# Bench machine that opens 300 mm wafer pods

**Who and why**
- Inspection and analysis labs get wafers in front-opening pods (FOUPs), but have no load port. Opening a pod by hand sheds particles.
- They need an automatic bench opener. It unlocks, removes and holds the door, presents the wafers to the operator who loaded the pod, then closes it.

**Targets**
- 50 machines a year
- At rest, without a pod: at most 500 wide, 1000 deep, 520 high (mm). In use, its parts reach at most 600 across and rise no higher.
- Pod seat at most 160 above the bench
- Mass at most 32 kg: two people lift it
- Machine time for opening, presenting and closing: at most 45 s
- Moving parts, apart from the latch keys, push a hand with at most 65 N; gaps over drives keep out a 12 mm test finger
- Runs from the labs' 24 V, 3 A DC supplies, plug 5.5 x 2.1
- Suits ISO class 3 rooms; wiped with diluted isopropanol; drains the pod's charge to earth
- Parts and assembly at most €7,000; tooling at most €3,000 in all

**Must fit the pod** (mm from the wafer axis and seat; door toward +y)
- Pod 9 kg full, shell 390 wide; door 1.5 kg
- SEMI E57 seat: pins 12 across, 13 high, at (0, -120) and (±115, 80)
- SEMI E62 door: port face at y 166. Latch keys at x ±129, height 166.5, with heads 13.5 x 5 on 5 mm stems; they turn 90° against up to 4.4 N m each.
- Registration pins 9 across at x -70, height 271.5, and x 70, height 61.5

**Making**
- We build precision machines. We have sheet-metal, machining, printing and assembly shops, and regular suppliers of castings, mouldings, extrusions, forgings, springs, coatings and circuit boards.

**Design reasoning**

## Where can the door go?

The door has to leave an opening through which 300 mm wafers pass, so it is at least 300 wide. Its registration holes lie 210 apart in height. That is enough to size the layouts.

| Way to clear the opening | At the brief's limits | Result |
|---|---|---|
| Draw back, then lower | The lower pin would end 210 - 61.5 = 148.5 under the seat, which leaves 11.5 of the 160 for the door's lower edge and all that carries it | Out |
| Draw back, then lift | The upper pin rises to 271.5 + 210 = 481.5 over the seat, which leaves 38.5 of the 520 for all that is under the pod | Out |
| Draw back, then slide sideways | 195 + 150 + 300 = 645 across, over 600 | Out |
| Draw back, then turn the pod | Needs length, which we have | Chosen |

So a head comes forward, takes the door and draws it straight back. A table then turns the open pod to the operator. The widest corner of the pod plate's lips sweeps a radius of 267, or 534 across. The head's face moves 240, from y 166 to y 406, which leaves 139 for the hanging door.

## Carrying the head through a closed deck

The head runs on two size 15 rails under the deck. A single column, stout enough to keep a wide head from rocking, would need a slot that lets a finger in. Two legs of 9.53 plate, set on edge, pass through slots drawn at 11.5, to keep out the 12 mm finger. A fixed strip closes the deck between them.

The labs give us electricity but no air, so a stepper drives a Tr12x6 screw. At 60 mm/s it turns at 60 / 6 = 10 rev/s. Its polymer nut runs dry, which suits the clean room and costs less than a ball screw.

## A hand between head and pod

The screw can push with 400 N, far over the 65 N allowed. Limiting motor current would depend on friction and on the driver's setting. Instead the nut pulls and pushes the head through preloaded springs.

- One spring: 69,000 x 1⁴ / (8 x 10³ x 8) = 1.078 N/mm, preloaded by 16 mm.
- A pair yields at 2 x 1.078 x 16 = 34.5 N, and reaches 56 N at the end of its 10 mm travel.
- After 2 mm, at about 39 N, a light beam is cut and drops a relay that feeds the motors.

The table has a friction clutch set to 1 N m, within 20%, before a 4:1 belt. At the deck's edge that is at most 4.8 / 0.1365 = 35 N.

## Turning a pod 140 above the bench

A crossed roller bearing, 50 x 80 x 13, takes weight and tilt in one 13 mm layer. Two spaced ball bearings would need a taller spindle. The motor with its gearbox is 69 long, and only 40 is free between bearing and base plate, so it stands beside the table and drives it by belt.

A ball detent holds the table at home and at half a turn. No wire crosses the bearing: magnets on the pod plate work Hall sensors in the fixed part.

## Two latches, one motor

A motor for each key would add a second gearmotor to the cost and could leave the latches out of step. One sliding rod turns both keys through slotted levers, 28 below the key axes.

- Travel for 90°: 2 x 28 x tan 45° = 56.
- Force at mid-turn: 2 x 4.4 / 0.028 = 314 N before friction. The drive is rated at 360 N.
- At both ends of the turn, the same force gives twice the torque.

The standard fixes the key's stem at 5 mm. At 4.4 N m its shear stress is 16 x 4400 / (π x 5³) = 179 MPa. Type 303 stainless yields in shear at about 140, so the keys are 17-4PH, at about 420. A torque limiter on each key lets go at 5 N m, or 204 MPa. The torque reverses with every pod, so fatigue at the stem's 0.5 root radii has yet to be worked out.

The unlocked door hangs on the keys and on two fixed registration pins. Sprung pads round these pins hold it against the key heads.

The keys are strong enough to hurt, and an error in the control program could turn them before the head is docked. So the key motor's supply needs two relays of its own in series on the controller board, which sensors work without the program. They aren't in the model yet, and must be before release. One is to close only over the last 1 mm of the head's way, the other only when a pad, which stands 2.2 proud, is pressed in by 1. The gap between face and door is then at most 2.2 - 1 = 1.2, too narrow for a finger.

## Pod held by its own weight

A powered clamp would need a drive on the turning table, with wires across the bearing. I leave it out. Two lips hold the shell back while the door is drawn. Against a push from the head, an empty pod is estimated to hold 13 N and a full one 35 N. The two docked pads push with 3.8 N together.

## Fifty a year, €3,000 of tooling

A mould for one large cover would cost far more than the whole tooling budget. Almost everything is therefore cut from stock, and most plate pieces keep a stock thickness.

The base is 269 x 846 x 12.7. In aluminium that is 7.8 kg; in steel it would be 22.7 kg, and would take the machine to about 42 kg.

| Pieces | Material | Process and what it asks |
|---|---|---|
| Base plate, mechanism plate | Aluminium tooling plate | Routed, milled; flat stock, holes mostly from the two faces |
| Legs, posts, carriage, head plates, pod plate, levers | Aluminium 6061-T6 | Milled from plate; the visible ones black anodised, with fits and earth contacts masked |
| Pedestal, table hub, spindle cap | Aluminium 6061-T6 | Turned, then drilled |
| Bearing cap, cushion yoke, home sensor arm | Aluminium 6061-T6 | Laser cut flat |
| Covers, hood, brackets, flags | Aluminium 5052-H32, 1.52 | Laser cut and bent; one inside radius of 1.6, except at the hood's rolled R48 corners |
| Spindle, key housings, plungers, cushion rods | Stainless 303 | Turned, passivated |
| Latch keys | Stainless 17-4PH | Turned, two flats milled, electropolished |
| Pod guides, lips, plunger housings; door pads | Dissipative acetal | Milled; turned |
| Kinematic and registration pins, rollers | PEEK ESD | Turned |
| Ground wiper | Phosphor bronze | Laser cut and bent |
| Springs; leg shims | Stainless 304 | Wound; laser cut |
| Deck window | Acrylic | Milled |
| Controller board, head board | FR4 | Made and reflowed by a board supplier |

Bought: motors, stepper drivers, rails, lead screws with nuts, bearings, coupling, clutch, torque limiters, belts, small pulleys, sensors, switches, energy chain, buffers, feet and fasteners.

## Building from the base plate up

1. Fit feet, rails and end sensors to the base plate.
2. Build carriage, legs, nut block, screw, posts and motor as one unit, and lower it on.
3. Fit the centre strip, energy chain and controller, then the table with its drive.
4. Fit the head floor and cheeks, then the key mechanism, built complete on its plate.
5. Fit the front cover, then the pod plate.
6. Set the open head to a gauge on the kinematic pins, by shims under its floor and by play at its screws.
7. Fit door pads and face plate. Slide the rear cover on from behind, past the legs, and lower the hood.

## Check against the brief

- **Volume, 50 a year:** served by stock material and general tools.
- **Size at rest:** met, 412 x 900 x 457 over screw heads, stop button and lamp, within 500 x 1000 x 520.
- **Reach in use:** met, 534 across and 457 high, within 600 and 520.
- **Pod seat:** met, 140 against 160.
- **Mass:** met, 27 kg against 32.
- **Cycle:** to be tested. Strokes and creep add up to about 36 s without ramps, and the control program is still to be written.
- **Force on a hand:** to be tested. By calculation it is 56 N at the head, if the relays stop the screw within the springs' 10 mm, and 35 N for the table at the deck's edge. The momentum of head and pod comes on top and is still to be worked out; if the total passes 65 N, their speeds must drop.
- **Finger gaps:** not shown. The leg slots are drawn at 11.5, but the cover's play of 0.3 and the strip's of 0.25 at its screws can open one to 12.05, over the finger's 12. The strip needs a closer fit there, and both slots are to be gauged at assembly.
- **Supply:** to be tested; estimated at 1.7 A, with one motor running at a time. The jack suits the 5.5 x 2.1 plug.
- **ISO class 3 and wiping:** to be tested. The drives lie under powder-coated covers, but the leg slots stay open.
- **Charge to earth:** to be tested. Dissipative pins and a wiper on the spindle lead it past the bearing.
- **Pod and door positions:** met as drawn, at the brief's sizes and places, with 391.5 between the guides for the 390 shell; the head's are set to the gauge.
- **Latch torque:** to be tested. By calculation the rod's 360 N exceeds the 314 N needed before friction, and the limiters hold to 5 N m against 4.4.
- **Cost:** not costed. One key motor, dry lead screws, folded covers and the missing clamp serve it. Parts and assembly are to be priced against €7,000, and tooling against €3,000.

Weak spots, all open but the third, since screwed covers are fixed guards:

- Without a hold-down, a box whose door must be pressed home cannot be closed. The labs must be asked whether they use such boxes; if so, the seat needs a clamp.
- A light pod can be pushed off its seat if a door jams, so the pad sensors must stop the head first. The cushion trips only at 39 N, which is too late even for a full pod, so before release a jam test must show that an empty pod stays on its pins. If the pads let the push pass 13 N, a hold-down has to be added.
- No cover has an interlock; each needs a tool to open.
- As drawn, only the control program keeps the keys still while the motors have power. Even the key motor's own relays would take a hand on a pad for a door, if the head stands fully forward with no pod there, so the seat sensors must join their circuit. The same program lets the head go forward only to a seated pod.

design.py (build123d, millimetres) builds the pieces and their assembly, and ends with product, the parts list, where each made piece names the folder of its shop programs. Its other words: bodies: what moves as one, the first standing still; joins: how the copies of a body hold; joints: a tree, each at 0 in the pose drawn; stops: copies that meet at the end of a range; loops: pins that close a linkage; couples: gears, screws, belts and cables; followers: pushed along until they touch; springs: their two ends; cables: drawn only; order: each copy with the way it comes from, and how far; show: about six seconds of the product at work; along: threaded on before the wire is fixed; carries: the load of its use; yearly: how many are made in a year; spec: the ratings, loads, sizes and flows of such a product; drives: what moves each axis; tools: tool points with their payload; unit: two parts of one bought reducer or screw; harnesses: wires and cables with their ends, holds and runs, cut to length. Part 1 of 6:

FILE: design.py
"""Benchtop automatic opener for 300 mm wafer pods. The origin lies on the bench under the wafer axis; y runs from the control panel to the head."""

from functools import cache
from math import acos, cos, pi, radians, sin, sqrt, tan

from build123d import *


UP, DOWN, AFT, FORE, RIGHT, LEFT = (0, 0, 1), (0, 0, -1), (0, 1, 0), (0, -1, 0), (1, 0, 0), (-1, 0, 0)
SIDES = (-1, 1)


def grid(dx, dy, x=0, y=0):
    """The four corners of a rectangle about x, y."""
    return [(x + i * dx / 2, y + j * dy / 2) for i in SIDES for j in SIDES]


def bolt_circle(d, count, start=0):
    return [(d / 2 * cos(a), d / 2 * sin(a)) for a in (radians(start + 360 * k / count) for k in range(count))]


def belt_centres(length, pitch, large, small):
    """Centre distance of two toothed pulleys under a belt of that pitch length."""
    free = length - pitch * (large + small) / 2
    return (free + sqrt(free**2 - 2 * (pitch * (large - small) / pi) ** 2)) / 4


# ---- Stock and screws
SHEET, BEND_R, CORNER_GAP = 1.52, 1.6, 0.2
FOLD = BEND_R + SHEET
PLATE_3, PLATE_5, PLATE_6, PLATE_8, PLATE_10, PLATE_13, PLATE_19 = 3.04, 4.76, 6.35, 7.94, 9.53, 12.7, 19.05
SLIP = 0.04  # off the shaft at pilots and sliding seats
GRIP, DOWEL_GRIP = 0.01, 0.02  # off the hole where a bearing or a dowel is pressed in
SEAT_LEAD = 0.5  # the chamfer at seats and shaft ends
NIP = 0.1  # a seat is so much shallower than each bearing ring that is clamped in it
DOWEL, DOWEL_L = 4, 12  # ISO 2338; half is pressed into the plate, half slides into what it locates
DOWEL_TIGHT, DOWEL_FREE = DOWEL - DOWEL_GRIP, DOWEL + 0.03
PITCH = {3: 0.5, 4: 0.7, 5: 0.8, 8: 1, 10: 1.5}  # M8 is fine
CLEAR = {3: 3.4, 4: 4.5, 5: 5.5}
COUNTERBORE = {3: (6, 3.3), 4: (8, 4.4), 5: (10, 5.4)}
COUNTERSINK = {3: 6.8, 4: 9}
NUT = {3: (5.5, 2.4), 4: (7, 3.2), 8: (13, 4), 12: (14, 3)}  # across flats and height; M8 and M12 are thin
WASHER, SMALL_WASHER, LARGE_WASHER = (4.3, 9, 0.8), (3.2, 7, 0.5), (4.3, 12, 1.6)  # ISO 7089 M4 and M3, DIN 7349 M4

# ---- Base and covers
WIDTH, FRONT, REAR, SKIRT, DECK = 273, -178, 671, 15, 126
HALF = WIDTH / 2
INNER = HALF - SHEET
COVER_PLAY = 0.3  # a side between the covers and what they go over, for the powder and the bends' scatter
BASE_HALF = INNER - COVER_PLAY
FOOT_H = 14
BED = FOOT_H + PLATE_13
FEET, FOOT_SEAT = grid(200, 660, y=230), 6
SEAM, SEAM_GAP = 167, 0.4
BROW, PANEL_LEAN, PANEL_LENGTH = -173, 30, 71.5
LEAN_SIN, LEAN_COS = sin(radians(PANEL_LEAN)), cos(radians(PANEL_LEAN))
NOSE = (BROW - PANEL_LENGTH * LEAN_SIN, DECK - PANEL_LENGTH * LEAN_COS)
CHIN = (FRONT, NOSE[1] - (FRONT - NOSE[0]) * tan(radians(PANEL_LEAN)))
PANEL_OUT = (0, -LEAN_COS, LEAN_SIN)
PANEL_MIDDLE = ((BROW + NOSE[0]) / 2, (DECK + NOSE[1]) / 2)
BUTTONS = [(-108 + 38 * k, *PANEL_MIDDLE) for k in range(3)]
STOP_BUTTON = (102, *PANEL_MIDDLE)
BUTTON_HOLE, STOP_HOLE, BUTTON_TRAVEL, STOP_TRAVEL, LEGEND_T = 16.2, 22.3, 2, 4, 0.5
BUTTON_TAGS, STOP_TAGS = (grid(7, 6), 31), (grid(9, 8), 43)  # their pattern, and how far behind the panel they end
SKIRT_SCREW_Z = 20
FRONT_SKIRT_Y, REAR_SKIRT_Y = (-151, 142), (194, 420, 646)
SEAM_SCREW_Y, SEAM_SCREW_Z = 175, (39, 99)
STRAP_FROM, STRAP_TO, STRAP_FOOT, CLINCH_HOLE = 140, 183, 30, 5.4
STRAP_ROOT, STRAP_JOGGLE, STRAP_CORNER = 154, (158, 166), 8  # where its tongues begin, their two bends, and the notch at each corner
STRIP_W, SLOT_W, SLOT_END = 50, 11.5, 514  # the slots keep out a finger of 12, and end 25 behind the legs' travel
STRIP_HALF, SLOT_OUT = STRIP_W / 2, STRIP_W / 2 + SLOT_W
STRIP_FLANGE, STRIP_TAB, STRIP_SCREW_X, STRIP_SCREW_Z = 12, 20, 10, 113
STRIP_PLAY, STRIP_FOOT, STRIP_SLOT = 1, 17, 2  # it ends short of the rear post; its foot lies on top of that, and the slots take 1.25 each way
RIB_X, RIB_FOOT, RIB_DEPTH, RIB_FROM, RIB_TO = 54, 15, 11, STRAP_TO + 1, REAR - 5
WINDOW_AT, WINDOW = (-70, 390), (14, 33)
WINDOW_RIM, WINDOW_RIM_T = 4, 1.5

# ---- Head, outside
FACE, DOCKED = 406, 166  # SEMI E62: the docked face lies 166 from the wafer axis
STROKE, OVERTRAVEL = FACE - DOCKED, 1
HEAD_W, HEAD_FOOT, HEAD_TOP, HEAD_R, HEAD_BACK = 345, 156, 453, 48, 514
HEAD_HALF, FACE_BACK = HEAD_W / 2, FACE + PLATE_6
FLOOR_TOP, HOOD_FOOT = HEAD_FOOT + PLATE_10, 160
CHEEK_X = HEAD_HALF - SHEET - COVER_PLAY - PLATE_13 / 2
FACE_SCREW_Z = (174, 282, 390)
HOOD_SCREW_Y, HOOD_SCREW_Z = 425, (180, 384)
LAMP_Y, LAMP_HOLE = 426, (24, 9)
LEG_IN, LEG_FROM, LEG_TO = 26, 418, 488
LEG_X, LEG_Y = LEG_IN + PLATE_10 / 2, (LEG_FROM + LEG_TO) / 2

# ---- Pod plate
DATUM = 140
POD_UNDER = DATUM - PLATE_6
POD_W, POD_NOSE_W, POD_FRONT, POD_REAR = 391.5, 278, -174, 146  # SEMI E47.1: the shell between the guides is 390 wide
POD_HALF, POD_NOSE_HALF = POD_W / 2, POD_NOSE_W / 2
KINEMATIC = [(0, -120), (-115, 80), (115, 80)]  # SEMI E57
PIN_D, PIN_H, GROOVE_APEX = 12, 13, 14.5  # SEMI E57; the pod's grooves are 90 degree vees
PIN_FLANK_R, PIN_TOUCH, PIN_BLEND = 15, 4, 2  # the flank bears at 45 degrees, so far from the axis
PIN_SHANK, PIN_SEAT = 8, 4.6
GUIDE_FROM, GUIDE_FOOT, GUIDE_TOP, GUIDE_R = -82, 133, 171, 10
GUIDE_LEAD, GUIDE_RAMP = 6, 30  # the lead-in's width, and its angle from the upright
GUIDE_TO = DOCKED + 0.5  # the lips stand clear of the pod's frame, so that the pins alone place it
GUIDE_X, GUIDE_Y, GUIDE_OUT = POD_HALF + PLATE_8 / 2, (GUIDE_FROM + GUIDE_TO) / 2, POD_HALF + PLATE_8
GUIDE_SCREW_Y, GUIDE_SCREW_Z = [GUIDE_Y + 111 * k for k in (-1, 0, 1)], DATUM - PLATE_6 / 2
LIP_W, LIP_H, LIP_LEAD, LIP_SCREW_X = 36, 16, 4, 4
LIP_X = GUIDE_OUT - LIP_W / 2
LIP_SCREWS = [s * LIP_X + k * LIP_SCREW_X for s in SIDES for k in SIDES]
POD_SCREWS = grid(70, 70)
POD_DOWEL, POD_DOWEL_PROUD, POD_DOWEL_SLOT = (0, -48), 3.5, (6, 4)  # the slot's length and depth
PLUNGERS = [(17, -120, 90), (-112, 57, -90), (112, 57, -90)]  # x, y and the way the housing points; all turn within radius 133.2, and never cross the deck's edge
PLUNGER_D, PLUNGER_HOLE, PLUNGER_PROUD, PLUNGER_ARM = 4, 4.1, 5.5, 17  # the pod's underside, 2 over the plate, leaves 1 of travel
PLUNGER_SCREWS = [(x + PLUNGER_ARM * cos(radians(a)), y + PLUNGER_ARM * sin(radians(a))) for x, y, a in PLUNGERS]
PLUNGER_TRAVEL, PISTON_D, PISTON_CROWN, PISTON_BORE = 4.5, 8.4, 1.7, 6.6
CUP_W, CUP_T, CUP_FLOOR, CUP_BORE, CUP_SPIGOT, CUP_SEAT = 15, 6, 1, 8.5, 12, 4.8
CUP_DEPTH = CUP_SEAT + CUP_T - CUP_FLOOR
PISTON_L = CUP_DEPTH - PLUNGER_TRAVEL
PLUNGER_SPRING = dict(wire=0.35, outer=5.8, active_coils=5, free_length=11.5, fitted_length=CUP_DEPTH - PISTON_CROWN)
HOME_Y, HOME_SCREW_X = 98, 12
HOME_SCREWS = [(s * HOME_SCREW_X, HOME_Y) for s in SIDES]
HOME_BLOCK, HOME_MAGNET_SEAT, PLUNGER_MAGNET_SEAT = (36, 12), (6.1, 3), (3.1, 0.7)
HALL_D, HALL_L, HALL_HOLDER, HALL_STUD_Y = 8, 30, (16, 34), 12
SEAT_SENSORS = [(s * x, s * y) for s in (1, -1) for x, y, _ in PLUNGERS]  # under the plungers at home, and with the pod turned to the operator
HALL_STUDS = [(x, y + s * HALL_STUD_Y) for x, y in SEAT_SENSORS for s in SIDES]
HALL_SENSORS = [*SEAT_SENSORS, (0, HOME_Y)]

# ---- Head slide
RAIL_X, RAIL_Y, RAIL_LENGTH, RAIL_PITCH, RAIL_SEAT = 55, 365, 400, 60, 1
RAIL_Z = BED - RAIL_SEAT
RAIL, RAIL_SUNK, BLOCK_H = (15, 15), 5.3, 28
RAIL_POCKET = (RAIL[0] + 1, RAIL_LENGTH + 12)
RAIL_HOLES = [RAIL_PITCH * k for k in range(-3, 4)]
CARRIAGE_W, CARRIAGE_L, CARRIAGE_Y, CARRIAGE_Z = 150, 130, 479, RAIL_Z + BLOCK_H
CARRIAGE_TOP = CARRIAGE_Z + PLATE_10
BLOCKS, BLOCK_HOLES = grid(2 * RAIL_X, 69, y=CARRIAGE_Y), grid(26, 26)
SLIDE_BLOCK = dict(width=34, length=61, steel=39.4, foot=4.3, top=BLOCK_H, holes=tuple(BLOCK_HOLES), m=4, depth=5, nipple=True)
BLOCK_SCREW_SUNK = 4  # the heads lie flush, and the tips 0.5 off the blocks' floors
BLOCK_SCREWS = [(x + u, y + v) for x, y in BLOCKS for u, v in BLOCK_HOLES]
LEG_SCREW_PITCH, LEG_DOWEL_PITCH = 54, 34
LEG_SCREWS, LEG_DOWELS = grid(2 * LEG_X, LEG_SCREW_PITCH, y=LEG_Y), [(-LEG_X, LEG_Y + s * LEG_DOWEL_PITCH / 2) for s in SIDES]
LEG_HOLE = 4.8  # only the left leg is dowelled; the right one is drawn against the nut block, and has 0.4 each way on its screws
CABLE_Y, CABLE_HOLE, LEG_WINDOW, LEG_WINDOW_Z = (451, 461), 6.5, (22, 26), 109
LEG_SHIM, FLOOR_HOLE, FLOOR_CABLE_HOLE = 0.76, 6, 8  # the head is set by shims in height, and by 1 each way on its screws
SCREW_Z, SCREW_D, SCREW_LEAD = 82, 12, 6  # Tr12x6 P3
NUT_BLOCK_Y, NUT_BLOCK_H, NUT_BLOCK_SCREW_PITCH, NUT_D = 474, 36, 16, 22
NUT_L, NUT_FLANGE, NUT_FLATS, NUT_FLANGE_T = 22, 48, 28, 8
NUT_BORE = NUT_D + 2
NUT_FACE = NUT_BLOCK_Y - PLATE_19 / 2
CUSHION_X, CUSHION_TRAVEL, CUSHION_TRIP, CUSHION_BEAM = 18, 10, 2, 6.5  # travel and trip are each way; a beam lies on each side of the nut block's middle
CUSHION_L, CUSHION_COLLAR, CUSHION_HOLE, CUSHION_STEP = 24.5, 2, 6.5, 8
CUSHION_SPRING = dict(wire=1, outer=11, active_coils=8, free_length=40.5, fitted_length=CUSHION_L)
CUSHION_SEAT, SLEEVE_L = NUT_FLANGE_T + SHEET, CUSHION_L - CUSHION_TRAVEL
NUT_SEAT, NUT_HOLE, YOKE_Y, YOKE_W = NUT_FACE - CUSHION_COLLAR - CUSHION_L, 6.7, NUT_FACE + PLATE_19 + CUSHION_L, 26
CUSHION_FLAG_SCREWS, CUSHION_ARM_X = [(s * 8, 10) for s in SIDES], (-14, -4)
CUSHION_BLADE, CUSHION_WINDOW = (-4, 10), 4  # the blade's edges from the beams, and the windows' height
BUFFER_H, BUFFER_Z = 5, CARRIAGE_Z + PLATE_10 / 2
FRONT_POST = CARRIAGE_Y - CARRIAGE_L / 2 - STROKE - OVERTRAVEL - BUFFER_H  # the faces that look at the carriage
REAR_POST = CARRIAGE_Y + CARRIAGE_L / 2 + OVERTRAVEL + BUFFER_H
POST_W, FRONT_POST_TOP, REAR_POST_TOP, POST_SCREW_X, POST_DOWEL_X, POST_BORE = 48, 122, 112, 9, 19, 18
POST_Y = (FRONT_POST - PLATE_13 / 2, REAR_POST + PLATE_19 / 2)
POST_SCREWS = [(s * POST_SCREW_X, y) for y in POST_Y for s in SIDES]
B608, B626, B688 = (8, 22, 7, 12.5), (6, 19, 6, 10.2), (8, 16, 5, 10.6)  # bore, outside, width, inner ring
CAP_FACE, CAP_W, CAP_SCREWS = REAR_POST + PLATE_19 + 2 * NIP, 36, grid(26, 26)
COLLAR_L, COLLAR_BORE = 5, B608[0] + 0.1
COUPLING_Y, COUPLING_L, COUPLING_HUB, SLIDE_MOTOR_Y = 580, 25, 7, 615
COUPLING_SCREWS = [(6.3, 2.5, z) for z in (COUPLING_HUB / 2, COUPLING_L - COUPLING_HUB / 2)]
NEMA_23, NEMA_23_PILOT, NEMA_23_SHAFT, NEMA_23_FLANGE = grid(47.14, 47.14), 38.1, 6.35, 5
NEMA_23_L, HAND_SLOT, HAND_HOLE = 51, (1.2, 2), 8  # a screwdriver through the rear cover winds the head off a jam
MOTOR_PLATE_W, MOTOR_PLATE_SCREW_X, MOTOR_PLATE_DOWEL_X, MOTOR_SEAT = 60, 14, 24, NEMA_23_PILOT + 0.1
MOTOR_PLATE_Y = SLIDE_MOTOR_Y - PLATE_10 / 2
MOTOR_PLATE_SCREWS = [(s * MOTOR_PLATE_SCREW_X, MOTOR_PLATE_Y) for s in SIDES]
PEDESTAL_DOWEL = (0, -56.5)
BASE_DOWELS = [(s * POST_DOWEL_X, y) for y in POST_Y for s in SIDES] + [(s * MOTOR_PLATE_DOWEL_X, MOTOR_PLATE_Y) for s in SIDES] + [PEDESTAL_DOWEL]
FLAG_L, FLAG_FOOT, FLAG_DROP = 20, 17, 18.5
FLAG_SCREWS = [(11, s * 5) for s in SIDES]
END_SENSORS = (CARRIAGE_Y - STROKE - FLAG_L / 2 + 1, CARRIAGE_Y + FLAG_L / 2 - 1)
SENSOR_PITCH, SENSOR_EAR, SENSOR_BEAM = 19, 3, 12
CHAIN_X, CHAIN_W, CHAIN_H, CHAIN_WALL, CHAIN_FLOOR, CHAIN_LINK, CHAIN_SWING = 104, 24, 15, 3, 2.5, 20, 30
CHAIN_R = CHAIN_LINK / 2 / sin(radians(CHAIN_SWING / 2))
CHAIN_ROOF, CHAIN_BAR, CHAIN_CHEEK, CHAIN_PIN, CHAIN_PLAY, CHAIN_GAP = 1.5, 7, 10, 5, 0.1, 1.1
CHAIN_MOVING = 540
CHAIN_FIXED, CHAIN_SHELF = CHAIN_MOVING - STROKE / 2, BED + 2 * CHAIN_R
CHAIN_SCREW_Y = (-15, -6)  # from each end link's joint
CHAIN_BRACKET_FROM, CHAIN_BRACKET_IN, CHAIN_BRACKET_WEB = 495, 48, 72
CHAIN_BRACKET_SCREWS = [(RAIL_X, 505), (RAIL_X, 530)]
APRON_FROM, APRON_TIE_X, APRON_TIE_Y, TIE_SLOT, TIE_SLOT_PITCH = 440, 80, (*CABLE_Y, 486), (4, 2), 10
CHAIN_CABLES, CHAIN_GRIP = [(6, 4.6), (0, 4.1), (-6, 4.5)], 6  # x and diameter of the motor, signal and cushion cables; the length of each end link's strain relief

# ---- Turntable
RING_BORE, RING_OUT, RING_W = 50, 80, 13  # crossed roller bearing
RING_INNER_SHOULDER, RING_OUTER_SHOULDER = 57, 74
PEDESTAL_TOP, PEDESTAL_D, PEDESTAL_FLANGE, PEDESTAL_FLANGE_T, PEDESTAL_PILOT, PILOT_H = 80, 102, 124, 8, 90, 2
PEDESTAL_PLAY = 0.15  # off its pilot, in the base plate's milled seat
PEDESTAL_SCREWS, CLAMP_SCREWS, SPINDLE_CAP_SCREWS, HUB_SCREWS = bolt_circle(113, 4, 45), bolt_circle(91, 6), bolt_circle(36, 4, 45), bolt_circle(52, 4, 45)
CLAMP_T, SPINDLE_CAP_T = 8, 5
CLAMP_TOP = PEDESTAL_TOP + CLAMP_T
SPINDLE_D, SPINDLE_TOP, SPINDLE_PILOT, SPINDLE_PILOT_H, SPINDLE_BORE, SPINDLE_STEP = 68, 109.5, 36, PLATE_13 + 5, 20, 2
TABLE_DOWEL, TABLE_DOWEL_L = (0, -26), 24
HUB_D, HUB_FOOT, HUB_PILOT, DECK_HOLE = 112, SPINDLE_TOP + PLATE_13, 76, 115
DETENT_Z, DETENT_BALL, NOTCH_DEPTH, NOTCH_ANGLE, NOTCH_R, NOTCH_L = 95, 6, 2.8, 90, 2.8, 19
NOTCHES = 2  # at home, and with the pod turned to the operator
NOTCH_ROOT, NOTCH_HALF = SPINDLE_D / 2 - NOTCH_DEPTH, NOTCH_DEPTH * tan(radians(NOTCH_ANGLE / 2))
DETENT_Y = NOTCH_ROOT + DETENT_BALL / 2 / sin(radians(NOTCH_ANGLE / 2))
DETENT_BLOCK, DETENT_BLOCK_Y, DETENT_SCREW_X, DETENT_DOWEL_X = (40, PLATE_13, 14.5), 42.5, 10, 16
DETENT_DOWELS = [(s * DETENT_DOWEL_X, DETENT_BLOCK_Y) for s in SIDES]  # through the clamp ring, into block and pedestal
HOME_ARM_Z = CLAMP_TOP + DETENT_BLOCK[2]
WIPER_T, WIPER_BEND_R, WIPER_X, WIPER_FOOT, WIPER_BLADE_Z, WIPER_TIP = 0.46, 1, 38, (11, 18), (4, 12), 8
WIPER_OVERBEND, WIPER_TURN = 6, -60  # degrees; the spindle pushes the blade back upright, and rests with its notches away from it
WIPER_SCREWS = [(WIPER_X, y - SPINDLE_D / 2) for y in (6.5, 14)]
TABLE_BELT_PITCH, TABLE_TEETH, TABLE_MOTOR_TEETH, TABLE_BELT, BELT_W = 5, 72, 18, 450, 9  # HTD 450-5M-9
TOOTH = {3: (0.38, 1.9, 1.2, 1.2), 5: (0.57, 3.3, 2.2, 1.7)}  # by pitch: pitch line over the tips, groove width and depth, the belt's back
TABLE_MOTOR_X = -belt_centres(TABLE_BELT, TABLE_BELT_PITCH, TABLE_TEETH, TABLE_MOTOR_TEETH)
TABLE_BELT_Z = SPINDLE_TOP + PLATE_13 / 2
BELT_FLANGE, BELT_FLANGE_SCREWS = (93, 134), bolt_circle(102, 4, 45)
INDEX_R, INDEX_SLIT, INDEX_SLITS = 63.5, (6.5, 1.6), 72  # the beam's radius; each slit's depth and width
INDEX_X, INDEX_Z, INDEX_BRACKET_W, INDEX_BRACKET_TOP = INDEX_R + SENSOR_BEAM, SPINDLE_TOP - SHEET / 2, 32, 122.5
INDEX_BRACKET_SCREWS = [(INDEX_X + 14, s * 9) for s in SIDES]
SHELF_Z, SHELF, PILLAR_W = 98, (44, 76), 38.1
PILLAR_Y, PILLAR_SCREW_PITCH, BELT_TAKE_UP = 31, 24, 4
PILLAR_SCREWS = grid(PILLAR_SCREW_PITCH, 2 * PILLAR_Y, x=TABLE_MOTOR_X)
PULLEY_FACE, PULLEY_HUB, PULLEY_SCREW = 11, 6, 9.5  # bought pulleys; the set screw from the belt's middle
PULLEY_END = PULLEY_FACE / 2 + 1
TABLE_MOTOR_SHAFT, TABLE_MOTOR_HUB, SHAFT_FLAT, SET_SCREW_L = 8, 18, 0.5, 5
SLIP_SLEEVE, SLIP_FLANGE, SLIP_NUT, SLIP_NUT_L = 12, 28, 19, 6  # the slip hub; its disc springs and nut lie sunk in the pulley
GEARBOX_SCREWS, GEARBOX_PILOT, GEARBOX_THREAD, GEARBOX_JOURNAL, GEARBOX_FLAT = bolt_circle(28, 4, 45), 22, 7, 20, 16
GEARBOX_SEAT, SHELF_BORE = GEARBOX_PILOT + 0.1, 14

# ---- Door interface, SEMI E62
KEY_X, KEY_Z, KEY_TURN = 129, DATUM + 166.5, 90
KEY_HEAD_L, KEY_HEAD_W, KEY_HEAD_T, KEY_HEAD_LEAD, KEY_STEM, KEY_NECK = 13.5, 5, 4, 0.8, 5, 4
KEY_ROOT = 0.5  # radius at both ends of the stem, whose torque reverses with every pod
KEY_BOSS = 20
DOOR_GAP = 2  # between the face and a door that hangs on the key heads
REGISTER = [(-70, DATUM + 271.5), (70, DATUM + 61.5)]  # upper left and lower right, seen from the pod
REGISTER_D, REGISTER_PROUD = 9, 11

# ---- Key drive
CHEEK_D, CHEEK_TOP, CHEEK_FOOT_L, CHEEK_FOOT_H, CHEEK_SCREW_Y, CHEEK_DOWEL_Y = 25.4, 400, 88, 16, (460, 492), (432, 476)
MECH_FRONT = FACE_BACK + CHEEK_D
MECH_BACK = MECH_FRONT + PLATE_6
MECH_OUTLINE = [(110, 183), (170, 210), (170, 370), (110, 430)]  # the right half
MECH_SCREW_Z, MECH_DOWEL_Z = (225, 355), 290
KEY_SHAFT, KEY_COLLAR, KEY_BEARING_IN, KEY_LENGTH = B688[0], 15, 2, 80
HOUSING_D, HOUSING_FLANGE, HOUSING_FLANGE_T, HOUSING_BORE, HOUSING_SCREWS = 24, 38, 6, 13.5, bolt_circle(30, 3, 30)
LEVER_Y, LEVER_T, LEVER_W, LEVER_EYE, LEVER_BORE, LEVER_SLOT = 446, 8, 18, 38, KEY_SHAFT + 0.03, (27, 41)
LIMITER_Y, LIMITER_D, LIMITER_L, LIMITER_FLANGE_T, LIMITER_HUB, LIMITER_THREAD, LIMITER_SCREWS = LEVER_Y + LEVER_T, 36, 24, 8, 16, 6, bolt_circle(28, 3, 60)
CROSS_PIN, CROSS_PIN_L, CROSS_PIN_Y, ROLLER_Y, KEY_END_PLAY = 3, 24, LIMITER_Y + LIMITER_L - 3.5, LEVER_Y + LEVER_T / 2, 0.2
LEVER_BOSS = LEVER_Y - MECH_BACK - KEY_END_PLAY
LEVER_TURN = 90 + KEY_TURN / 2  # from the key's flats: the levers hang to the left while the keys are upright
CROSS = (cos(radians(LEVER_TURN - 90)), sin(radians(LEVER_TURN - 90)), 0)  # the cross pin's way through the key
ROD_DROP = 28
ROD_Z, ROD_TRAVEL = KEY_Z - ROD_DROP, round(2 * ROD_DROP * tan(radians(KEY_TURN / 2)))
KEY_RAIL, KEY_RAIL_SUNK, KEY_BLOCK_H = (12, 8), 4.5, 13
ROD_X, ROD_Y = -ROD_TRAVEL / 2, MECH_BACK + KEY_BLOCK_H
ROD_BACK = ROD_Y + PLATE_6
ROD_W, ROD_PAD = 16, (110, 29)
KEY_RAIL_LENGTH, KEY_RAIL_HOLES, KEY_BLOCK_X, KEY_BLOCK_HOLES = 170, [25 * k for k in range(-3, 4)], 37, grid(15, 20)
KEY_BLOCK = dict(width=27, length=34.7, steel=21.7, foot=3, top=KEY_BLOCK_H, holes=tuple(KEY_BLOCK_HOLES), m=3, depth=3.5)
RAIL_PINS, RAIL_PIN_L, RAIL_PIN_PROUD = [(s * 62, ROD_Z - (KEY_RAIL[0] + DOWEL) / 2) for s in SIDES], 8, 2.4  # the rail lies on them, level with the keys
ROD_SCREWS = [(s * KEY_BLOCK_X + u, v) for s in SIDES for u, v in KEY_BLOCK_HOLES]
ROLLER_D, ROLLER_L, ROLLER_BORE, ROLLER_PIN_SEAT, ROLLER_PLAY = 10, 10.4, 6, 5, 0.1
ROLLER_SLOT, ROLLER_PIN_IN, ROLLER_PIN_HEAD = ROLLER_D + 0.06, 6, (8.5, 1.2)
KEY_SCREW_Y, KEY_SCREW_Z, KEY_SCREW_D, KEY_LEAD = 466, 315, 10, 4  # Tr10x4 P2
KEY_SHIM = (6.1, 10, 0.5)  # picked from rings of 0.1 to 0.9 to fill the gap, which leaves the screw its bearings' own end play
KEY_NUT_D, KEY_NUT_FLANGE_T, KEY_NUT_SCREW_Z, NUT_CARRIAGE_FOOT = 16, 5, 12.5, 10
NUT_CARRIAGE_SCREWS = [(s * 4.5, s * 9) for s in SIDES]  # on the rod: across, and down
ROD_DOWELS = [(-x, down) for x, down in NUT_CARRIAGE_SCREWS]  # these take the nut's moment, 13 N m
KEY_NUT_BORE, KEY_NUT_L, KEY_NUT_FLANGE, KEY_NUT_FLATS = KEY_NUT_D + 0.5, 19, 33, 20
NUT_CARRIAGE_FRONT, NUT_CARRIAGE_BACK, NUT_CARRIAGE_TOP, NUT_CARRIAGE_NECK = -13, 20, 18, -17  # from the screw's axis
SUPPORT_X, SUPPORT_W, SUPPORT_H, SUPPORT_SCREW_Z, SUPPORT_BORE, STOP_SCREW_Y = 49, 32, 44, 11, 15, 481
KEY_BELT_PITCH, KEY_TEETH, KEY_BELT, KEY_BELT_X = 3, 20, 150, 72  # HTD 150-3M-9
KEY_MOTOR_Z = KEY_SCREW_Z + belt_centres(KEY_BELT, KEY_BELT_PITCH, KEY_TEETH, KEY_TEETH)
KEY_MOTOR_SHAFT, KEY_PULLEY_HUB, STOP_SCREW_L = 6, 15, 20
KEY_BRACKET_W, KEY_BRACKET_SCREW_Z = 48, 18
SUPPORT_SCREWS = grid(2 * SUPPORT_X + PLATE_10, 2 * SUPPORT_SCREW_Z, y=KEY_SCREW_Z)
SUPPORT_DOWELS = [(s * (SUPPORT_X + PLATE_10 / 2), KEY_SCREW_Z) for s in SIDES]
KEY_BRACKET_SCREWS = [(SUPPORT_X + PLATE_10 / 2, KEY_MOTOR_Z + s * KEY_BRACKET_SCREW_Z) for s in SIDES]
KEY_FLAG_R, KEY_FLAG_W, KEY_FLAG_HUB, KEY_FLAG_REACH, KEY_FLAG_TIP = 35, 8, 14, 33, (3.6, 9)  # the tip covers a beam within 3 degrees
KEY_FORK_R, KEY_FORK_SLOT, KEY_FORK_PAST = 10, CROSS_PIN + 0.2, 2
KEY_BEAMS = (-45, -45 - KEY_TURN)  # locked and open, about the key
KEY_SLIP = [(-72, 161), (-161, 161)]  # how far each key can slip on its parked lever, until its flag meets rod or lever
REGISTER_FOOT, REGISTER_FOOT_T, REGISTER_SPIGOT, REGISTER_SPIGOT_L = 15, 7, 8, 5.5
REGISTER_SEAT = MECH_FRONT - REGISTER_FOOT_T
PAD_D, PAD_BORE, PAD_HOLE, PAD_COLLAR, PAD_COLLAR_T, PAD_POCKET = 12.5, 9.1, 12.7, 30, 8, 12
PAD_PROUD, PAD_TRAVEL, PAD_TRIP = DOOR_GAP + 0.2, 4, 1  # a hanging door holds a pad in by 0.2, its sensor trips at 1, and a docked door presses it in by 1.7 to 2.2
REGISTER_SPRING = dict(wire=0.65, outer=11, active_coils=8, free_length=23, fitted_length=14.4)
TAIL_X, TAIL_L, TAIL_SEAT = 10.5, 40, DOWEL - 0.03
TAILS = [(x + s * TAIL_X, z) for s, (x, z) in zip(SIDES, REGISTER)]
CONTACT_X, CONTACT_Y = TAIL_X + SENSOR_BEAM, FACE_BACK + TAIL_L + PAD_TRIP  # x: outward from the registration pin
CONTACT_BLOCK, CONTACT_SCREW_Z = (22, 30), 4
CONTACT_SCREWS = [(x + s * (CONTACT_X + PLATE_10 / 2), z + k * CONTACT_SCREW_Z) for s, (x, z) in zip(SIDES, REGISTER) for k in SIDES]

# ---- Electrics
BOARD_T, SPACER_H, BOARD_EDGE = 1.6, 8, 5
CONTROLLER, CONTROLLER_AT = (180, 80), (0, 108)
HEAD_BOARD, HEAD_BOARD_AT = (92, 44), (-51, 222)
CONTROLLER_HOLES = [(x, s * (CONTROLLER[1] / 2 - BOARD_EDGE)) for x in (BOARD_EDGE - CONTROLLER[0] / 2, 0, CONTROLLER[0] / 2 - BOARD_EDGE) for s in SIDES]
HEAD_BOARD_HOLES = grid(HEAD_BOARD[0] - 2 * BOARD_EDGE, HEAD_BOARD[1] - 2 * BOARD_EDGE)
CONTROLLER_SCREWS = [(CONTROLLER_AT[0] + u, CONTROLLER_AT[1] + v) for u, v in CONTROLLER_HOLES]
HEAD_BOARD_SCREWS = [(HEAD_BOARD_AT[0] + u, HEAD_BOARD_AT[1] + v) for u, v in HEAD_BOARD_HOLES]
HEAD_SIGNALS = ["+24V_AUX", "GND", "LEFT_OPEN", "LEFT_LOCKED", "RIGHT_OPEN", "RIGHT_LOCKED", "DOOR_TOUCHED", "STATUS_LAMP"]
SEAT_SIGNALS = [net for signal in ("SEAT_2", "SEAT_3", "SEAT_1") for net in ("+24V_AUX", "GND", signal)]
CONTROLLER_SOCKETS = {  # JST series, x and y on the board, the way the pins count, and their nets
    "J1": ("VH", 81, 12, 90, ["+24V", "GND"]),
    "J2": ("XH", -82, 16, 90, ["VM", "GND", "SLIDE_STEP", "SLIDE_DIR", "+5V", "SLIDE_ENABLE"]),
    "J3": ("XH", 82, -16, -90, ["VM", "GND", "TABLE_STEP", "TABLE_DIR", "+5V", "TABLE_ENABLE"]),
    "J4": ("XH", 72, 27, 90, ["KEY_A", "KEY_B"]),
    "J5": ("PH", 37, 33, 0, HEAD_SIGNALS),
    "J6": ("PH", -68, 33, 0, ["+24V_AUX", "GND", "DOOR_PRESENT"]),
    "J7": ("XH", -30, 33, 0, ["+24V_AUX", "GND", "HEAD_DOCKED", "+24V_AUX", "GND", "HEAD_BACK", ""]),
    "J8": ("XH", -34, -33, 0, SEAT_SIGNALS),
    "J9": ("PH", 25, -33, 0, ["BUTTON_1", "BUTTON_2", "BUTTON_3", "GND", "LAMP_1", "LAMP_2", "LAMP_3", "+24V_AUX", "+24V_AUX"]),
    "J10": ("XH", 62, -33, 0, ["STOP_COIL_1", "STOP_FEED", "STOP_FEED", "STOP_COIL_2"]),
    "J11": ("XH", -12, -33, 0, ["+24V_AUX", "GND", "TABLE_HOME"]),
    "J12": ("PH", 17, 33, 0, ["HEAD_FREE_1", "CUSHION_FEED", "GND", "GND", "CUSHION_FEED", "HEAD_FREE_2"]),  # no signal lies beside a return
    "J15": ("XH", -63, -33, 0, [*SEAT_SIGNALS, ""]),
    "J16": ("PH", 45, -33, 0, ["+24V_AUX", "GND", "TABLE_INDEX", "", ""]),
}
HEAD_SOCKETS = {
    "J1": ("XH", -24, 16, 180, ["KEY_A", "KEY_B"]),
    "J2": ("PH", 40, 0, 90, HEAD_SIGNALS),
    "J3": ("PH", 26.5, -15, 0, ["+24V_AUX", "GND", "LEFT_LOCKED", "+24V_AUX", "GND", "LEFT_OPEN"]),
    "J4": ("PH", 8, -15, 0, ["+24V_AUX", "GND", "RIGHT_LOCKED", "+24V_AUX", "GND", "RIGHT_OPEN", ""]),
    "J5": ("PH", -9, -15, 0, ["+24V_AUX", "GND", "DOOR_TOUCHED", "", ""]),
    "J6": ("VH", -39, 0, 90, ["KEY_A", "KEY_B"]),
    "J7": ("PH", -32, -15, 0, ["+24V_AUX", "STATUS_LAMP"]),
    "J8": ("PH", -22, -15, 0, ["+24V_AUX", "GND", "DOOR_TOUCHED"]),  # either pad pulls the line down
}
DRIVERS, DRIVER_PITCH, DRIVER_EAR = [(-85, 630, -90), (-40, -140, 90)], 79, 3  # slide and table: x, y and the way the terminals point
DRIVER_FACE, TERMINAL_Z, TERMINAL_PITCH, POWER_TERMINALS, SIGNAL_TERMINALS = 36, 10.5, 3.81, -21, 23
DRIVER_SCREWS = [(x - s * DRIVER_PITCH / 2 * sin(radians(a)), y + s * DRIVER_PITCH / 2 * cos(radians(a))) for x, y, a in DRIVERS for s in SIDES]
EYE_TOP, EYE_W, EYE_PITCH, EYE_SCREW_Z = 122, 11, 25.4, 106
EYE_BRACKET_X, EYE_BRACKET_W, EYE_BRACKET_TOP, BRACKET_FOOT = WINDOW_AT[0] - EYE_W / 2, 38, 116, 22
EYE_CRANK, EYE_CRANK_Z = 6, 76
EYE_BRACKET_SCREWS = [(EYE_BRACKET_X - EYE_CRANK - 14, WINDOW_AT[1] + s * 11) for s in SIDES]
INLET_X, INLET_Y, INLET_W, INLET_TOP, INLET_Z, INLET_WINDOW = 84, REAR - SHEET, 88, 112, 76, (64, 46)
INLET_STAYS = [(INLET_X + s * 30, 105) for s in SIDES]  # x and z of the screws that hold the bracket's top to the rear cover
INLET_SCREWS = [(INLET_X + s * 36, INLET_Y - 14) for s in SIDES]
BRACKET_SCREWS = EYE_BRACKET_SCREWS + INLET_SCREWS + INDEX_BRACKET_SCREWS
JACK, ROCKER, GROUND, FUSE = grid(36, 26, INLET_X, INLET_Z)
EARTH = (INLET_X, INLET_Z)  # the screw outside for the bench's earth lead
JACK_HOLE, ROCKER_HOLE, FUSE_HOLE = 8.2, (19.2, 12.9), 12.2
SADDLE_H, SADDLE_FLOOR, TIE_BASE_H = 7, 1.5, 4.5
BASE_WAYS = {  # each harness's saddles on the base plate: x, y and the way the wires run
    "supply": [(82, y, 90) for y in range(185, 576, 130)],
    "slide driver": [(-112, y, 90) for y in range(180, 541, 120)],
    "table driver": [(68, 35, -90), (68, -35, -90), (30, -76, 180)],
    "table motor": [(-76, -55, -90)],
    "end sensors": [(-27, y, 90) for y in range(185, 426, 80)],
    "door sensor": [(-92, y, 90) for y in (210, 290)],
    "cushion sensor": [(94, y, 90) for y in (210, 335)],
    "head signals": [(106, y, 90) for y in (195, 320)],
    "head power": [(118, y, 90) for y in (210, 335)],
}
HEAD_WAYS = {  # the same on the mechanism plate: x, z and the way
    "signal cable": [(18, 206, -90)],
    "power cable": [(0, 190, 180)],
    "contact sensor": [(62, 226, 180), (6, 252, 180)],
    "keys and lamp": [(-78, 335, -90), (-25, 405, 0), (75, 405, 0), *[(s * KEY_X, 372, 90) for s in SIDES]],
}
NUT_BLOCK_TIE = (19.5, 6)  # the saddle on the nut block, from its middle
COVER_WAYS = {  # adhesive bases under the front cover's deck
    "panel": [(-45, -148, 0), (-5, -148, 0), (55, -148, 0), (102, -95, 90), (102, -25, 90), (102, 25, 90)],
    "pod sensors": [(-65, -88, 0), (58, -88, 0), (90, 0, 90), (45, 82, 180), (-40, 82, 180)],
}
BASE_TIES, HEAD_TIES, COVER_TIES = (sum(ways.values(), []) for ways in (BASE_WAYS, HEAD_WAYS, COVER_WAYS))
LUG_T = 0.8


# ---- Features that many pieces share

ON_FLOOR, HANGING = (Align.CENTER, Align.CENTER, Align.MIN), (Align.CENTER, Align.CENTER, Align.MAX)


def at(x=0, y=0, z=0, way=UP, turn=0):
    """A place whose z axis points along way, turned about that axis."""
    x_dir = RIGHT if not way[0] else AFT if not way[1] else UP
    return Location(Plane((x, y, z), x_dir, way)) * Rot(0, 0, turn)


def block(x, y, z, mode=Mode.ADD):
    """A box; each size is (from, to), or a width about the origin."""
    spans = [sorted(s) if isinstance(s, tuple) else (-s / 2, s / 2) for s in (x, y, z)]
    with Locations(tuple(a for a, _ in spans)):
        Box(*(b - a for a, b in spans), align=Align.MIN, mode=mode)


def boss(d, z0, z1, mode=Mode.ADD):
    with Locations((0, 0, min(z0, z1))):
        Cylinder(d / 2, abs(z1 - z0), align=ON_FLOOR, mode=mode)


def drilled(d, depth, mouths, out=UP, point=False):
    """Holes from mouths on a face that looks along out; point: they end in the drill's cone."""
    with Locations(*[at(*m, out) for m in mouths]):
        Cylinder(d / 2, depth, align=HANGING, mode=Mode.SUBTRACT)
        if point:
            with Locations((0, 0, -depth)):
                Cone(0, d / 2, d / 2 / tan(radians(59)), align=HANGING, mode=Mode.SUBTRACT)


def bored(d, depth, mouths, out=UP):
    """Seats with a lead-in."""
    drilled(d, depth, mouths, out)
    with Locations(*[at(*m, out) for m in mouths]):
        Cone(d / 2, d / 2 + SEAT_LEAD, SEAT_LEAD, align=HANGING, mode=Mode.SUBTRACT)


def dowelled(mouths, out=DOWN):
    """Blind reamed holes that slide onto dowels."""
    drilled(DOWEL_FREE, DOWEL_L / 2 + 2, mouths, out, point=True)


def tapped(m, depth, mouths, out=UP):
    """Blind threads; the tap drill goes three pitches deeper."""
    drilled(m - PITCH[m], depth + 3 * PITCH[m], mouths, out, point=True)
    drilled(m, depth, mouths, out)


def tapped_through(m, thickness, mouths, out=UP):
    drilled(m, thickness, mouths, out)


def counterbored(m, thickness, mouths, out=UP):
    drilled(CLEAR[m], thickness, mouths, out)
    drilled(*COUNTERBORE[m], mouths, out)


def countersunk(m, thickness, mouths, out=UP):
    drilled(CLEAR[m], thickness, mouths, out)
    with Locations(*[at(*p, out) for p in mouths]):
        Cone(m / 2, COUNTERSINK[m] / 2, (COUNTERSINK[m] - m) / 2, align=HANGING, mode=Mode.SUBTRACT)


def outline(corners, plane=Plane.XY):
    """A sketch through corners (u, v) or (u, v, radius)."""
    points = [c[:2] for c in corners]
    if sum(a[0] * b[1] - a[1] * b[0] for a, b in zip(points, points[1:] + points[:1])) < 0:
        points.reverse()
    with BuildSketch() as sketch:
        Polygon(*points, align=None)
        for u, v, radius in (c for c in corners if len(c) > 2):
            fillet(sketch.vertices().sort_by_distance((u, v, 0))[0], radius)
    return plane * sketch.sketch


def rounded(w, h, radius, u=0, v=0, plane=Plane.XY):
    with BuildSketch() as sketch:
        with Locations((u, v)):
            RectangleRounded(w, h, radius)
    return plane * sketch.sketch


def hexagon(across_flats, z):
    with BuildSketch(Plane.XY.offset(z)) as sketch:
        RegularPolygon(across_flats / 2, 6, major_radius=False)
    return sketch.sketch


def folded(line, plane, radius=BEND_R, thickness=SHEET):
    """The section of a bent sheet; line runs along one face, and the metal lies to its left."""
    points = [Vector(*p) for p in line]
    ways = [(b - a).normalized() for a, b in zip(points, points[1:])]
    near, far = [], []
    for p, a, b in zip(points, ways[:1] + ways, ways + ways[-1:]):
        q = p + Vector(-a.Y - b.Y, a.X + b.X) * (thickness / (1 + a.dot(b)))
        turn = a.cross(b).Z
        radii = [(), ()] if abs(turn) < 1e-6 else [(radius + thickness,), (radius,)][:: 1 if turn > 0 else -1]
        near.append((p.X, p.Y, *radii[0]))
        far.append((q.X, q.Y, *radii[1]))
    return outline(near + far[::-1], plane)


def turned(profile):
    """Revolves corners (diameter, z) or (diameter, z, radius) about z."""
    revolve(outline([(d / 2, *rest) for d, *rest in profile], Plane.XZ), Axis.Z)


def shaft(d, z0, z1, lead=SEAT_LEAD):
    """Round bar with both ends chamfered."""
    turned([(0, z0), (d - 2 * lead, z0), (d, z0 + lead), (d, z1 - lead), (d - 2 * lead, z1), (0, z1)])


def across(y):
    """The plane at y on which u is x and v is z."""
    return Plane.XZ.offset(-y)


def coil_spring(outer, wire, fitted_length, **_):
    with BuildPart() as spring:
        boss(outer, 0, fitted_length)
        boss(outer - 2 * wire, 0, fitted_length, Mode.SUBTRACT)
    return spring.part


def tip_radius(pitch, teeth):
    return pitch * teeth / (2 * pi) - TOOTH[pitch][0]


def toothed(pitch, teeth):
    """The outline of a pulley for a round-tooth belt."""
    _, width, depth, _ = TOOTH[pitch]
    with BuildSketch() as sketch:
        Circle(tip_radius(pitch, teeth))
        with PolarLocations(tip_radius(pitch, teeth), teeth):
            SlotOverall(2 * depth, width, mode=Mode.SUBTRACT)
    return sketch.sketch


# ---- Base and covers


def make_base_plate():
    # Origin: on the top face
    top = lambda places: [(x, y, 0) for x, y, *_ in places]
    under = lambda places: [(x, y, -PLATE_13) for x, y in places]
    with BuildPart() as plate:
        extrude(rounded(2 * BASE_HALF, REAR - FRONT - 2 * SHEET, 3, v=(FRONT + REAR) / 2), -PLATE_13)
        for s in SIDES:  # rail seats, whose inner edges align the rails
            extrude(rounded(*RAIL_POCKET, 5, s * (RAIL_X + 0.5), RAIL_Y), -RAIL_SEAT, mode=Mode.SUBTRACT)
        bored(PEDESTAL_PILOT, PILOT_H + 0.5, [(0, 0, 0)])
        drilled(DOWEL_TIGHT, PLATE_13, top(BASE_DOWELS))
        tapped_through(5, PLATE_13, top(FEET + PEDESTAL_SCREWS))
        tapped_through(4, PLATE_13, top([(s * RAIL_X, RAIL_Y + y) for s in SIDES for y in RAIL_HOLES] + DRIVER_SCREWS + BRACKET_SCREWS))
        tapped_through(3, PLATE_13, top([(s * SENSOR_PITCH / 2, y) for y in END_SENSORS for s in SIDES] + [(CHAIN_X, CHAIN_FIXED + y) for y in CHAIN_SCREW_Y] + CONTROLLER_SCREWS + BASE_TIES))
        counterbored(5, PLATE_13, under(POST_SCREWS), DOWN)
        counterbored(4, PLATE_13, under(PILLAR_SCREWS + MOTOR_PLATE_SCREWS), DOWN)
        for s in SIDES:
            tapped(4, 10, [(s * BASE_HALF, y, SKIRT_SCREW_Z - BED) for y in FRONT_SKIRT_Y + REAR_SKIRT_Y], (s, 0, 0))
        tapped(4, 10, [(0, FRONT + SHEET, SKIRT_SCREW_Z - BED)], FORE)
        tapped(4, 10, [(0, REAR - SHEET, SKIRT_SCREW_Z - BED)], AFT)
    return plate.part


def cover_section(y, half=HALF, top=DECK, foot=SKIRT, radius=BEND_R):
    return folded([(half, foot), (half, top), (-half, top), (-half, foot)], across(y), radius)


def make_front_cover():
    """Origin: the product's. Deck and sides are a channel; the control panel is folded down between the sides."""
    setback = FOLD * tan(radians(90 - PANEL_LEAN) / 2) + CORNER_GAP
    start, foot = BROW + setback, DECK - setback * (1 + LEAN_SIN) / LEAN_COS
    relief = [(start, DECK), (start, foot), (start - (DECK - foot) * LEAN_COS / LEAN_SIN, DECK)]
    with BuildPart() as cover:
        extrude(cover_section(SEAM), SEAM - NOSE[0], FORE)
        side = outline([(SEAM, SKIRT), (SEAM, DECK), (start, DECK), (start, foot), (BROW - (DECK - foot) * LEAN_SIN / LEAN_COS, foot), (*NOSE, FOLD), (*CHIN, BEND_R), (FRONT, SKIRT)], Plane.YZ)
        extrude(side, HALF, both=True, mode=Mode.INTERSECT)
        extrude(folded([(start, DECK), (BROW, DECK), NOSE, CHIN, (FRONT, SKIRT)], Plane.YZ), INNER - CORNER_GAP, both=True)
        for s in SIDES:
            extrude(outline(relief, Plane.YZ.offset(s * HALF)), FOLD, (-s, 0, 0), mode=Mode.SUBTRACT)
        drilled(BUTTON_HOLE, SHEET, BUTTONS, PANEL_OUT)
        drilled(STOP_HOLE, SHEET, [STOP_BUTTON], PANEL_OUT)
        drilled(DECK_HOLE, SHEET, [(0, 0, DECK)])
        drilled(HALL_D + 2, SHEET, [(x, y, DECK) for x, y in HALL_SENSORS])
        drilled(3, SHEET, [(x, y, DECK) for x, y in HALL_STUDS])
        drilled(CLEAR[4], SHEET, [(0, FRONT, SKIRT_SCREW_Z)], FORE)
        for s in SIDES:
            drilled(CLEAR[4], SHEET, [(s * HALF, y, SKIRT_SCREW_Z) for y in FRONT_SKIRT_Y], (s, 0, 0))
    return cover.part

def make_seam_strap():
    # Origin: the product's. Spot welded into the front cover; its joggled tongues carry the rear cover's front edge, clear of the corners
    top, slot = DECK - SHEET, SLOT_OUT + 1
    tongue = [(STRAP_ROOT, 0), (STRAP_JOGGLE[0], 0), (STRAP_JOGGLE[1], COVER_PLAY), (STRAP_TO, COVER_PLAY)]
    with BuildPart() as strap:
        extrude(cover_section(STRAP_FROM, INNER, top, STRAP_FOOT), STRAP_ROOT - STRAP_FROM, AFT)
        for s in SIDES:
            extrude(folded(tongue, Plane((s * slot, 0, top), AFT, LEFT)), INNER - STRAP_CORNER - slot, (s, 0, 0))
            extrude(folded(tongue, Plane((s * INNER, 0, STRAP_FOOT), AFT, (0, 0, s))), top - STRAP_CORNER - STRAP_FOOT, UP)
            drilled(CLINCH_HOLE, SHEET, [(s * BASE_HALF, SEAM_SCREW_Y, z) for z in SEAM_SCREW_Z], (s, 0, 0))
    return strap.part


def make_rear_cover():
    """Origin: the product's. Its opening runs out at the front, so that it slides on past the legs."""
    start, strip, strip_end = SEAM + SEAM_GAP, STRIP_HALF + SEAM_GAP, REAR_POST + SEAM_GAP
    with BuildPart() as cover:
        extrude(cover_section(start), REAR - start, AFT)
        block(2 * HALF, (REAR - FOLD, REAR), (DECK - FOLD - CORNER_GAP, DECK), Mode.SUBTRACT)
        extrude(folded([(REAR, SKIRT), (REAR, DECK), (REAR - 2 * FOLD, DECK)], Plane.YZ), HALF - FOLD, both=True)
        block(2 * (INNER - CORNER_GAP), (REAR - SHEET, REAR), (SKIRT, DECK - FOLD - 1))  # close-butted corners with reliefs, not welded
        opening = [(SLOT_OUT, SEAM), (SLOT_OUT, SLOT_END, 3), (strip, SLOT_END, 1), (strip, strip_end, 1)]
        extrude(outline(opening + [(-x, *rest) for x, *rest in opening[::-1]], Plane.XY.offset(DECK)), -SHEET, mode=Mode.SUBTRACT)
        extrude(rounded(*WINDOW, 1, *WINDOW_AT, Plane.XY.offset(DECK)), -SHEET, mode=Mode.SUBTRACT)
        extrude(rounded(*INLET_WINDOW, 3, INLET_X, INLET_Z, across(REAR)), SHEET, FORE, mode=Mode.SUBTRACT)
        drilled(CLEAR[4], SHEET, [(x, REAR, z) for x, z in [(0, SKIRT_SCREW_Z), *INLET_STAYS]], AFT)
        drilled(HAND_HOLE, SHEET, [(0, REAR, SCREW_Z)], AFT)
        for s in SIDES:
            drilled(CLEAR[4], SHEET, [(s * HALF, y, SKIRT_SCREW_Z) for y in REAR_SKIRT_Y] + [(s * HALF, SEAM_SCREW_Y, z) for z in SEAM_SCREW_Z], (s, 0, 0))
    return cover.part


def make_deck_rib():
    # Origin: on the deck's underside, over the middle of its web. Spot welded beside each slot, it carries the deck's free edge
    with BuildPart() as rib:
        extrude(folded([(0, -RIB_DEPTH), (0, 0), (-RIB_FOOT, 0)], Plane.XZ), (RIB_TO - RIB_FROM) / 2, both=True)
    return rib.part


def make_centre_strip():
    """Origin: on its top face, at the front end. A shallow channel; its front tab places it on the front post, and its slotted foot lies on top of the rear one."""
    span, foot = REAR_POST - FRONT_POST, REAR_POST_TOP + SHEET - DECK
    length = span - STRIP_PLAY
    with BuildPart() as strip:
        extrude(folded([(span + STRIP_FOOT, foot), (length, foot), (length, 0), (0, 0), (0, -STRIP_TAB)], Plane.YZ), STRIP_HALF - FOLD - CORNER_GAP, both=True)
        extrude(cover_section(FOLD + CORNER_GAP, STRIP_HALF, 0, -STRIP_FLANGE), length - 2 * (FOLD + CORNER_GAP), AFT)
        drilled(CLEAR[4], SHEET, [(s * STRIP_SCREW_X, 0, STRIP_SCREW_Z - DECK) for s in SIDES], FORE)
        with BuildSketch(Plane.XY.offset(foot)), Locations(*[(s * STRIP_SCREW_X, POST_Y[1] - FRONT_POST) for s in SIDES]):
            SlotCenterToCenter(STRIP_SLOT, CLEAR[4], rotation=90)
        extrude(amount=-SHEET, mode=Mode.SUBTRACT)
    return strip.part


def make_deck_window():
    """Origin: on the deck's underside. An infrared filter over the door sensor."""
    with BuildPart() as window:
        extrude(rounded(WINDOW[0] - 0.4, WINDOW[1] - 0.4, 1), SHEET)
        extrude(rounded(WINDOW[0] + 2 * WINDOW_RIM, WINDOW[1] + 2 * WINDOW_RIM, 3), -WINDOW_RIM_T)
    return window.part


def make_sensor_holder():
    # Origin: on the deck's underside. A seat sensor is locked in it flush with the deck while the cover is on the bench; it then sees 4.5 mT free and 17 seated
    with BuildPart() as holder:
        extrude(rounded(*HALL_HOLDER, 3), -PLATE_6)
        tapped_through(HALL_D, PLATE_6, [(0, 0, 0)])
        drilled(CLEAR[3], PLATE_6, [(0, s * HALL_STUD_Y, 0) for s in SIDES])
    return holder.part


def make_inlet_bracket():
    # Origin: the foot of its outer face
    on_face = lambda place: (place[0] - INLET_X, 0, place[1] - BED)
    with BuildPart() as bracket:
        extrude(folded([(-BRACKET_FOOT, 0), (0, 0), (0, INLET_TOP - BED)], Plane.YZ), INLET_W / 2, both=True)
        drilled(CLEAR[4], SHEET, [(x - INLET_X, y - INLET_Y, SHEET) for x, y in INLET_SCREWS])
        for d, place in ((JACK_HOLE, JACK), (FUSE_HOLE, FUSE), (4, GROUND), *[(CLINCH_HOLE, nut) for nut in (*INLET_STAYS, EARTH)]):
            drilled(d, SHEET, [on_face(place)], AFT)
        with Locations(on_face(ROCKER)):
            Box(ROCKER_HOLE[0], 2 * SHEET, ROCKER_HOLE[1], mode=Mode.SUBTRACT)
    return bracket.part
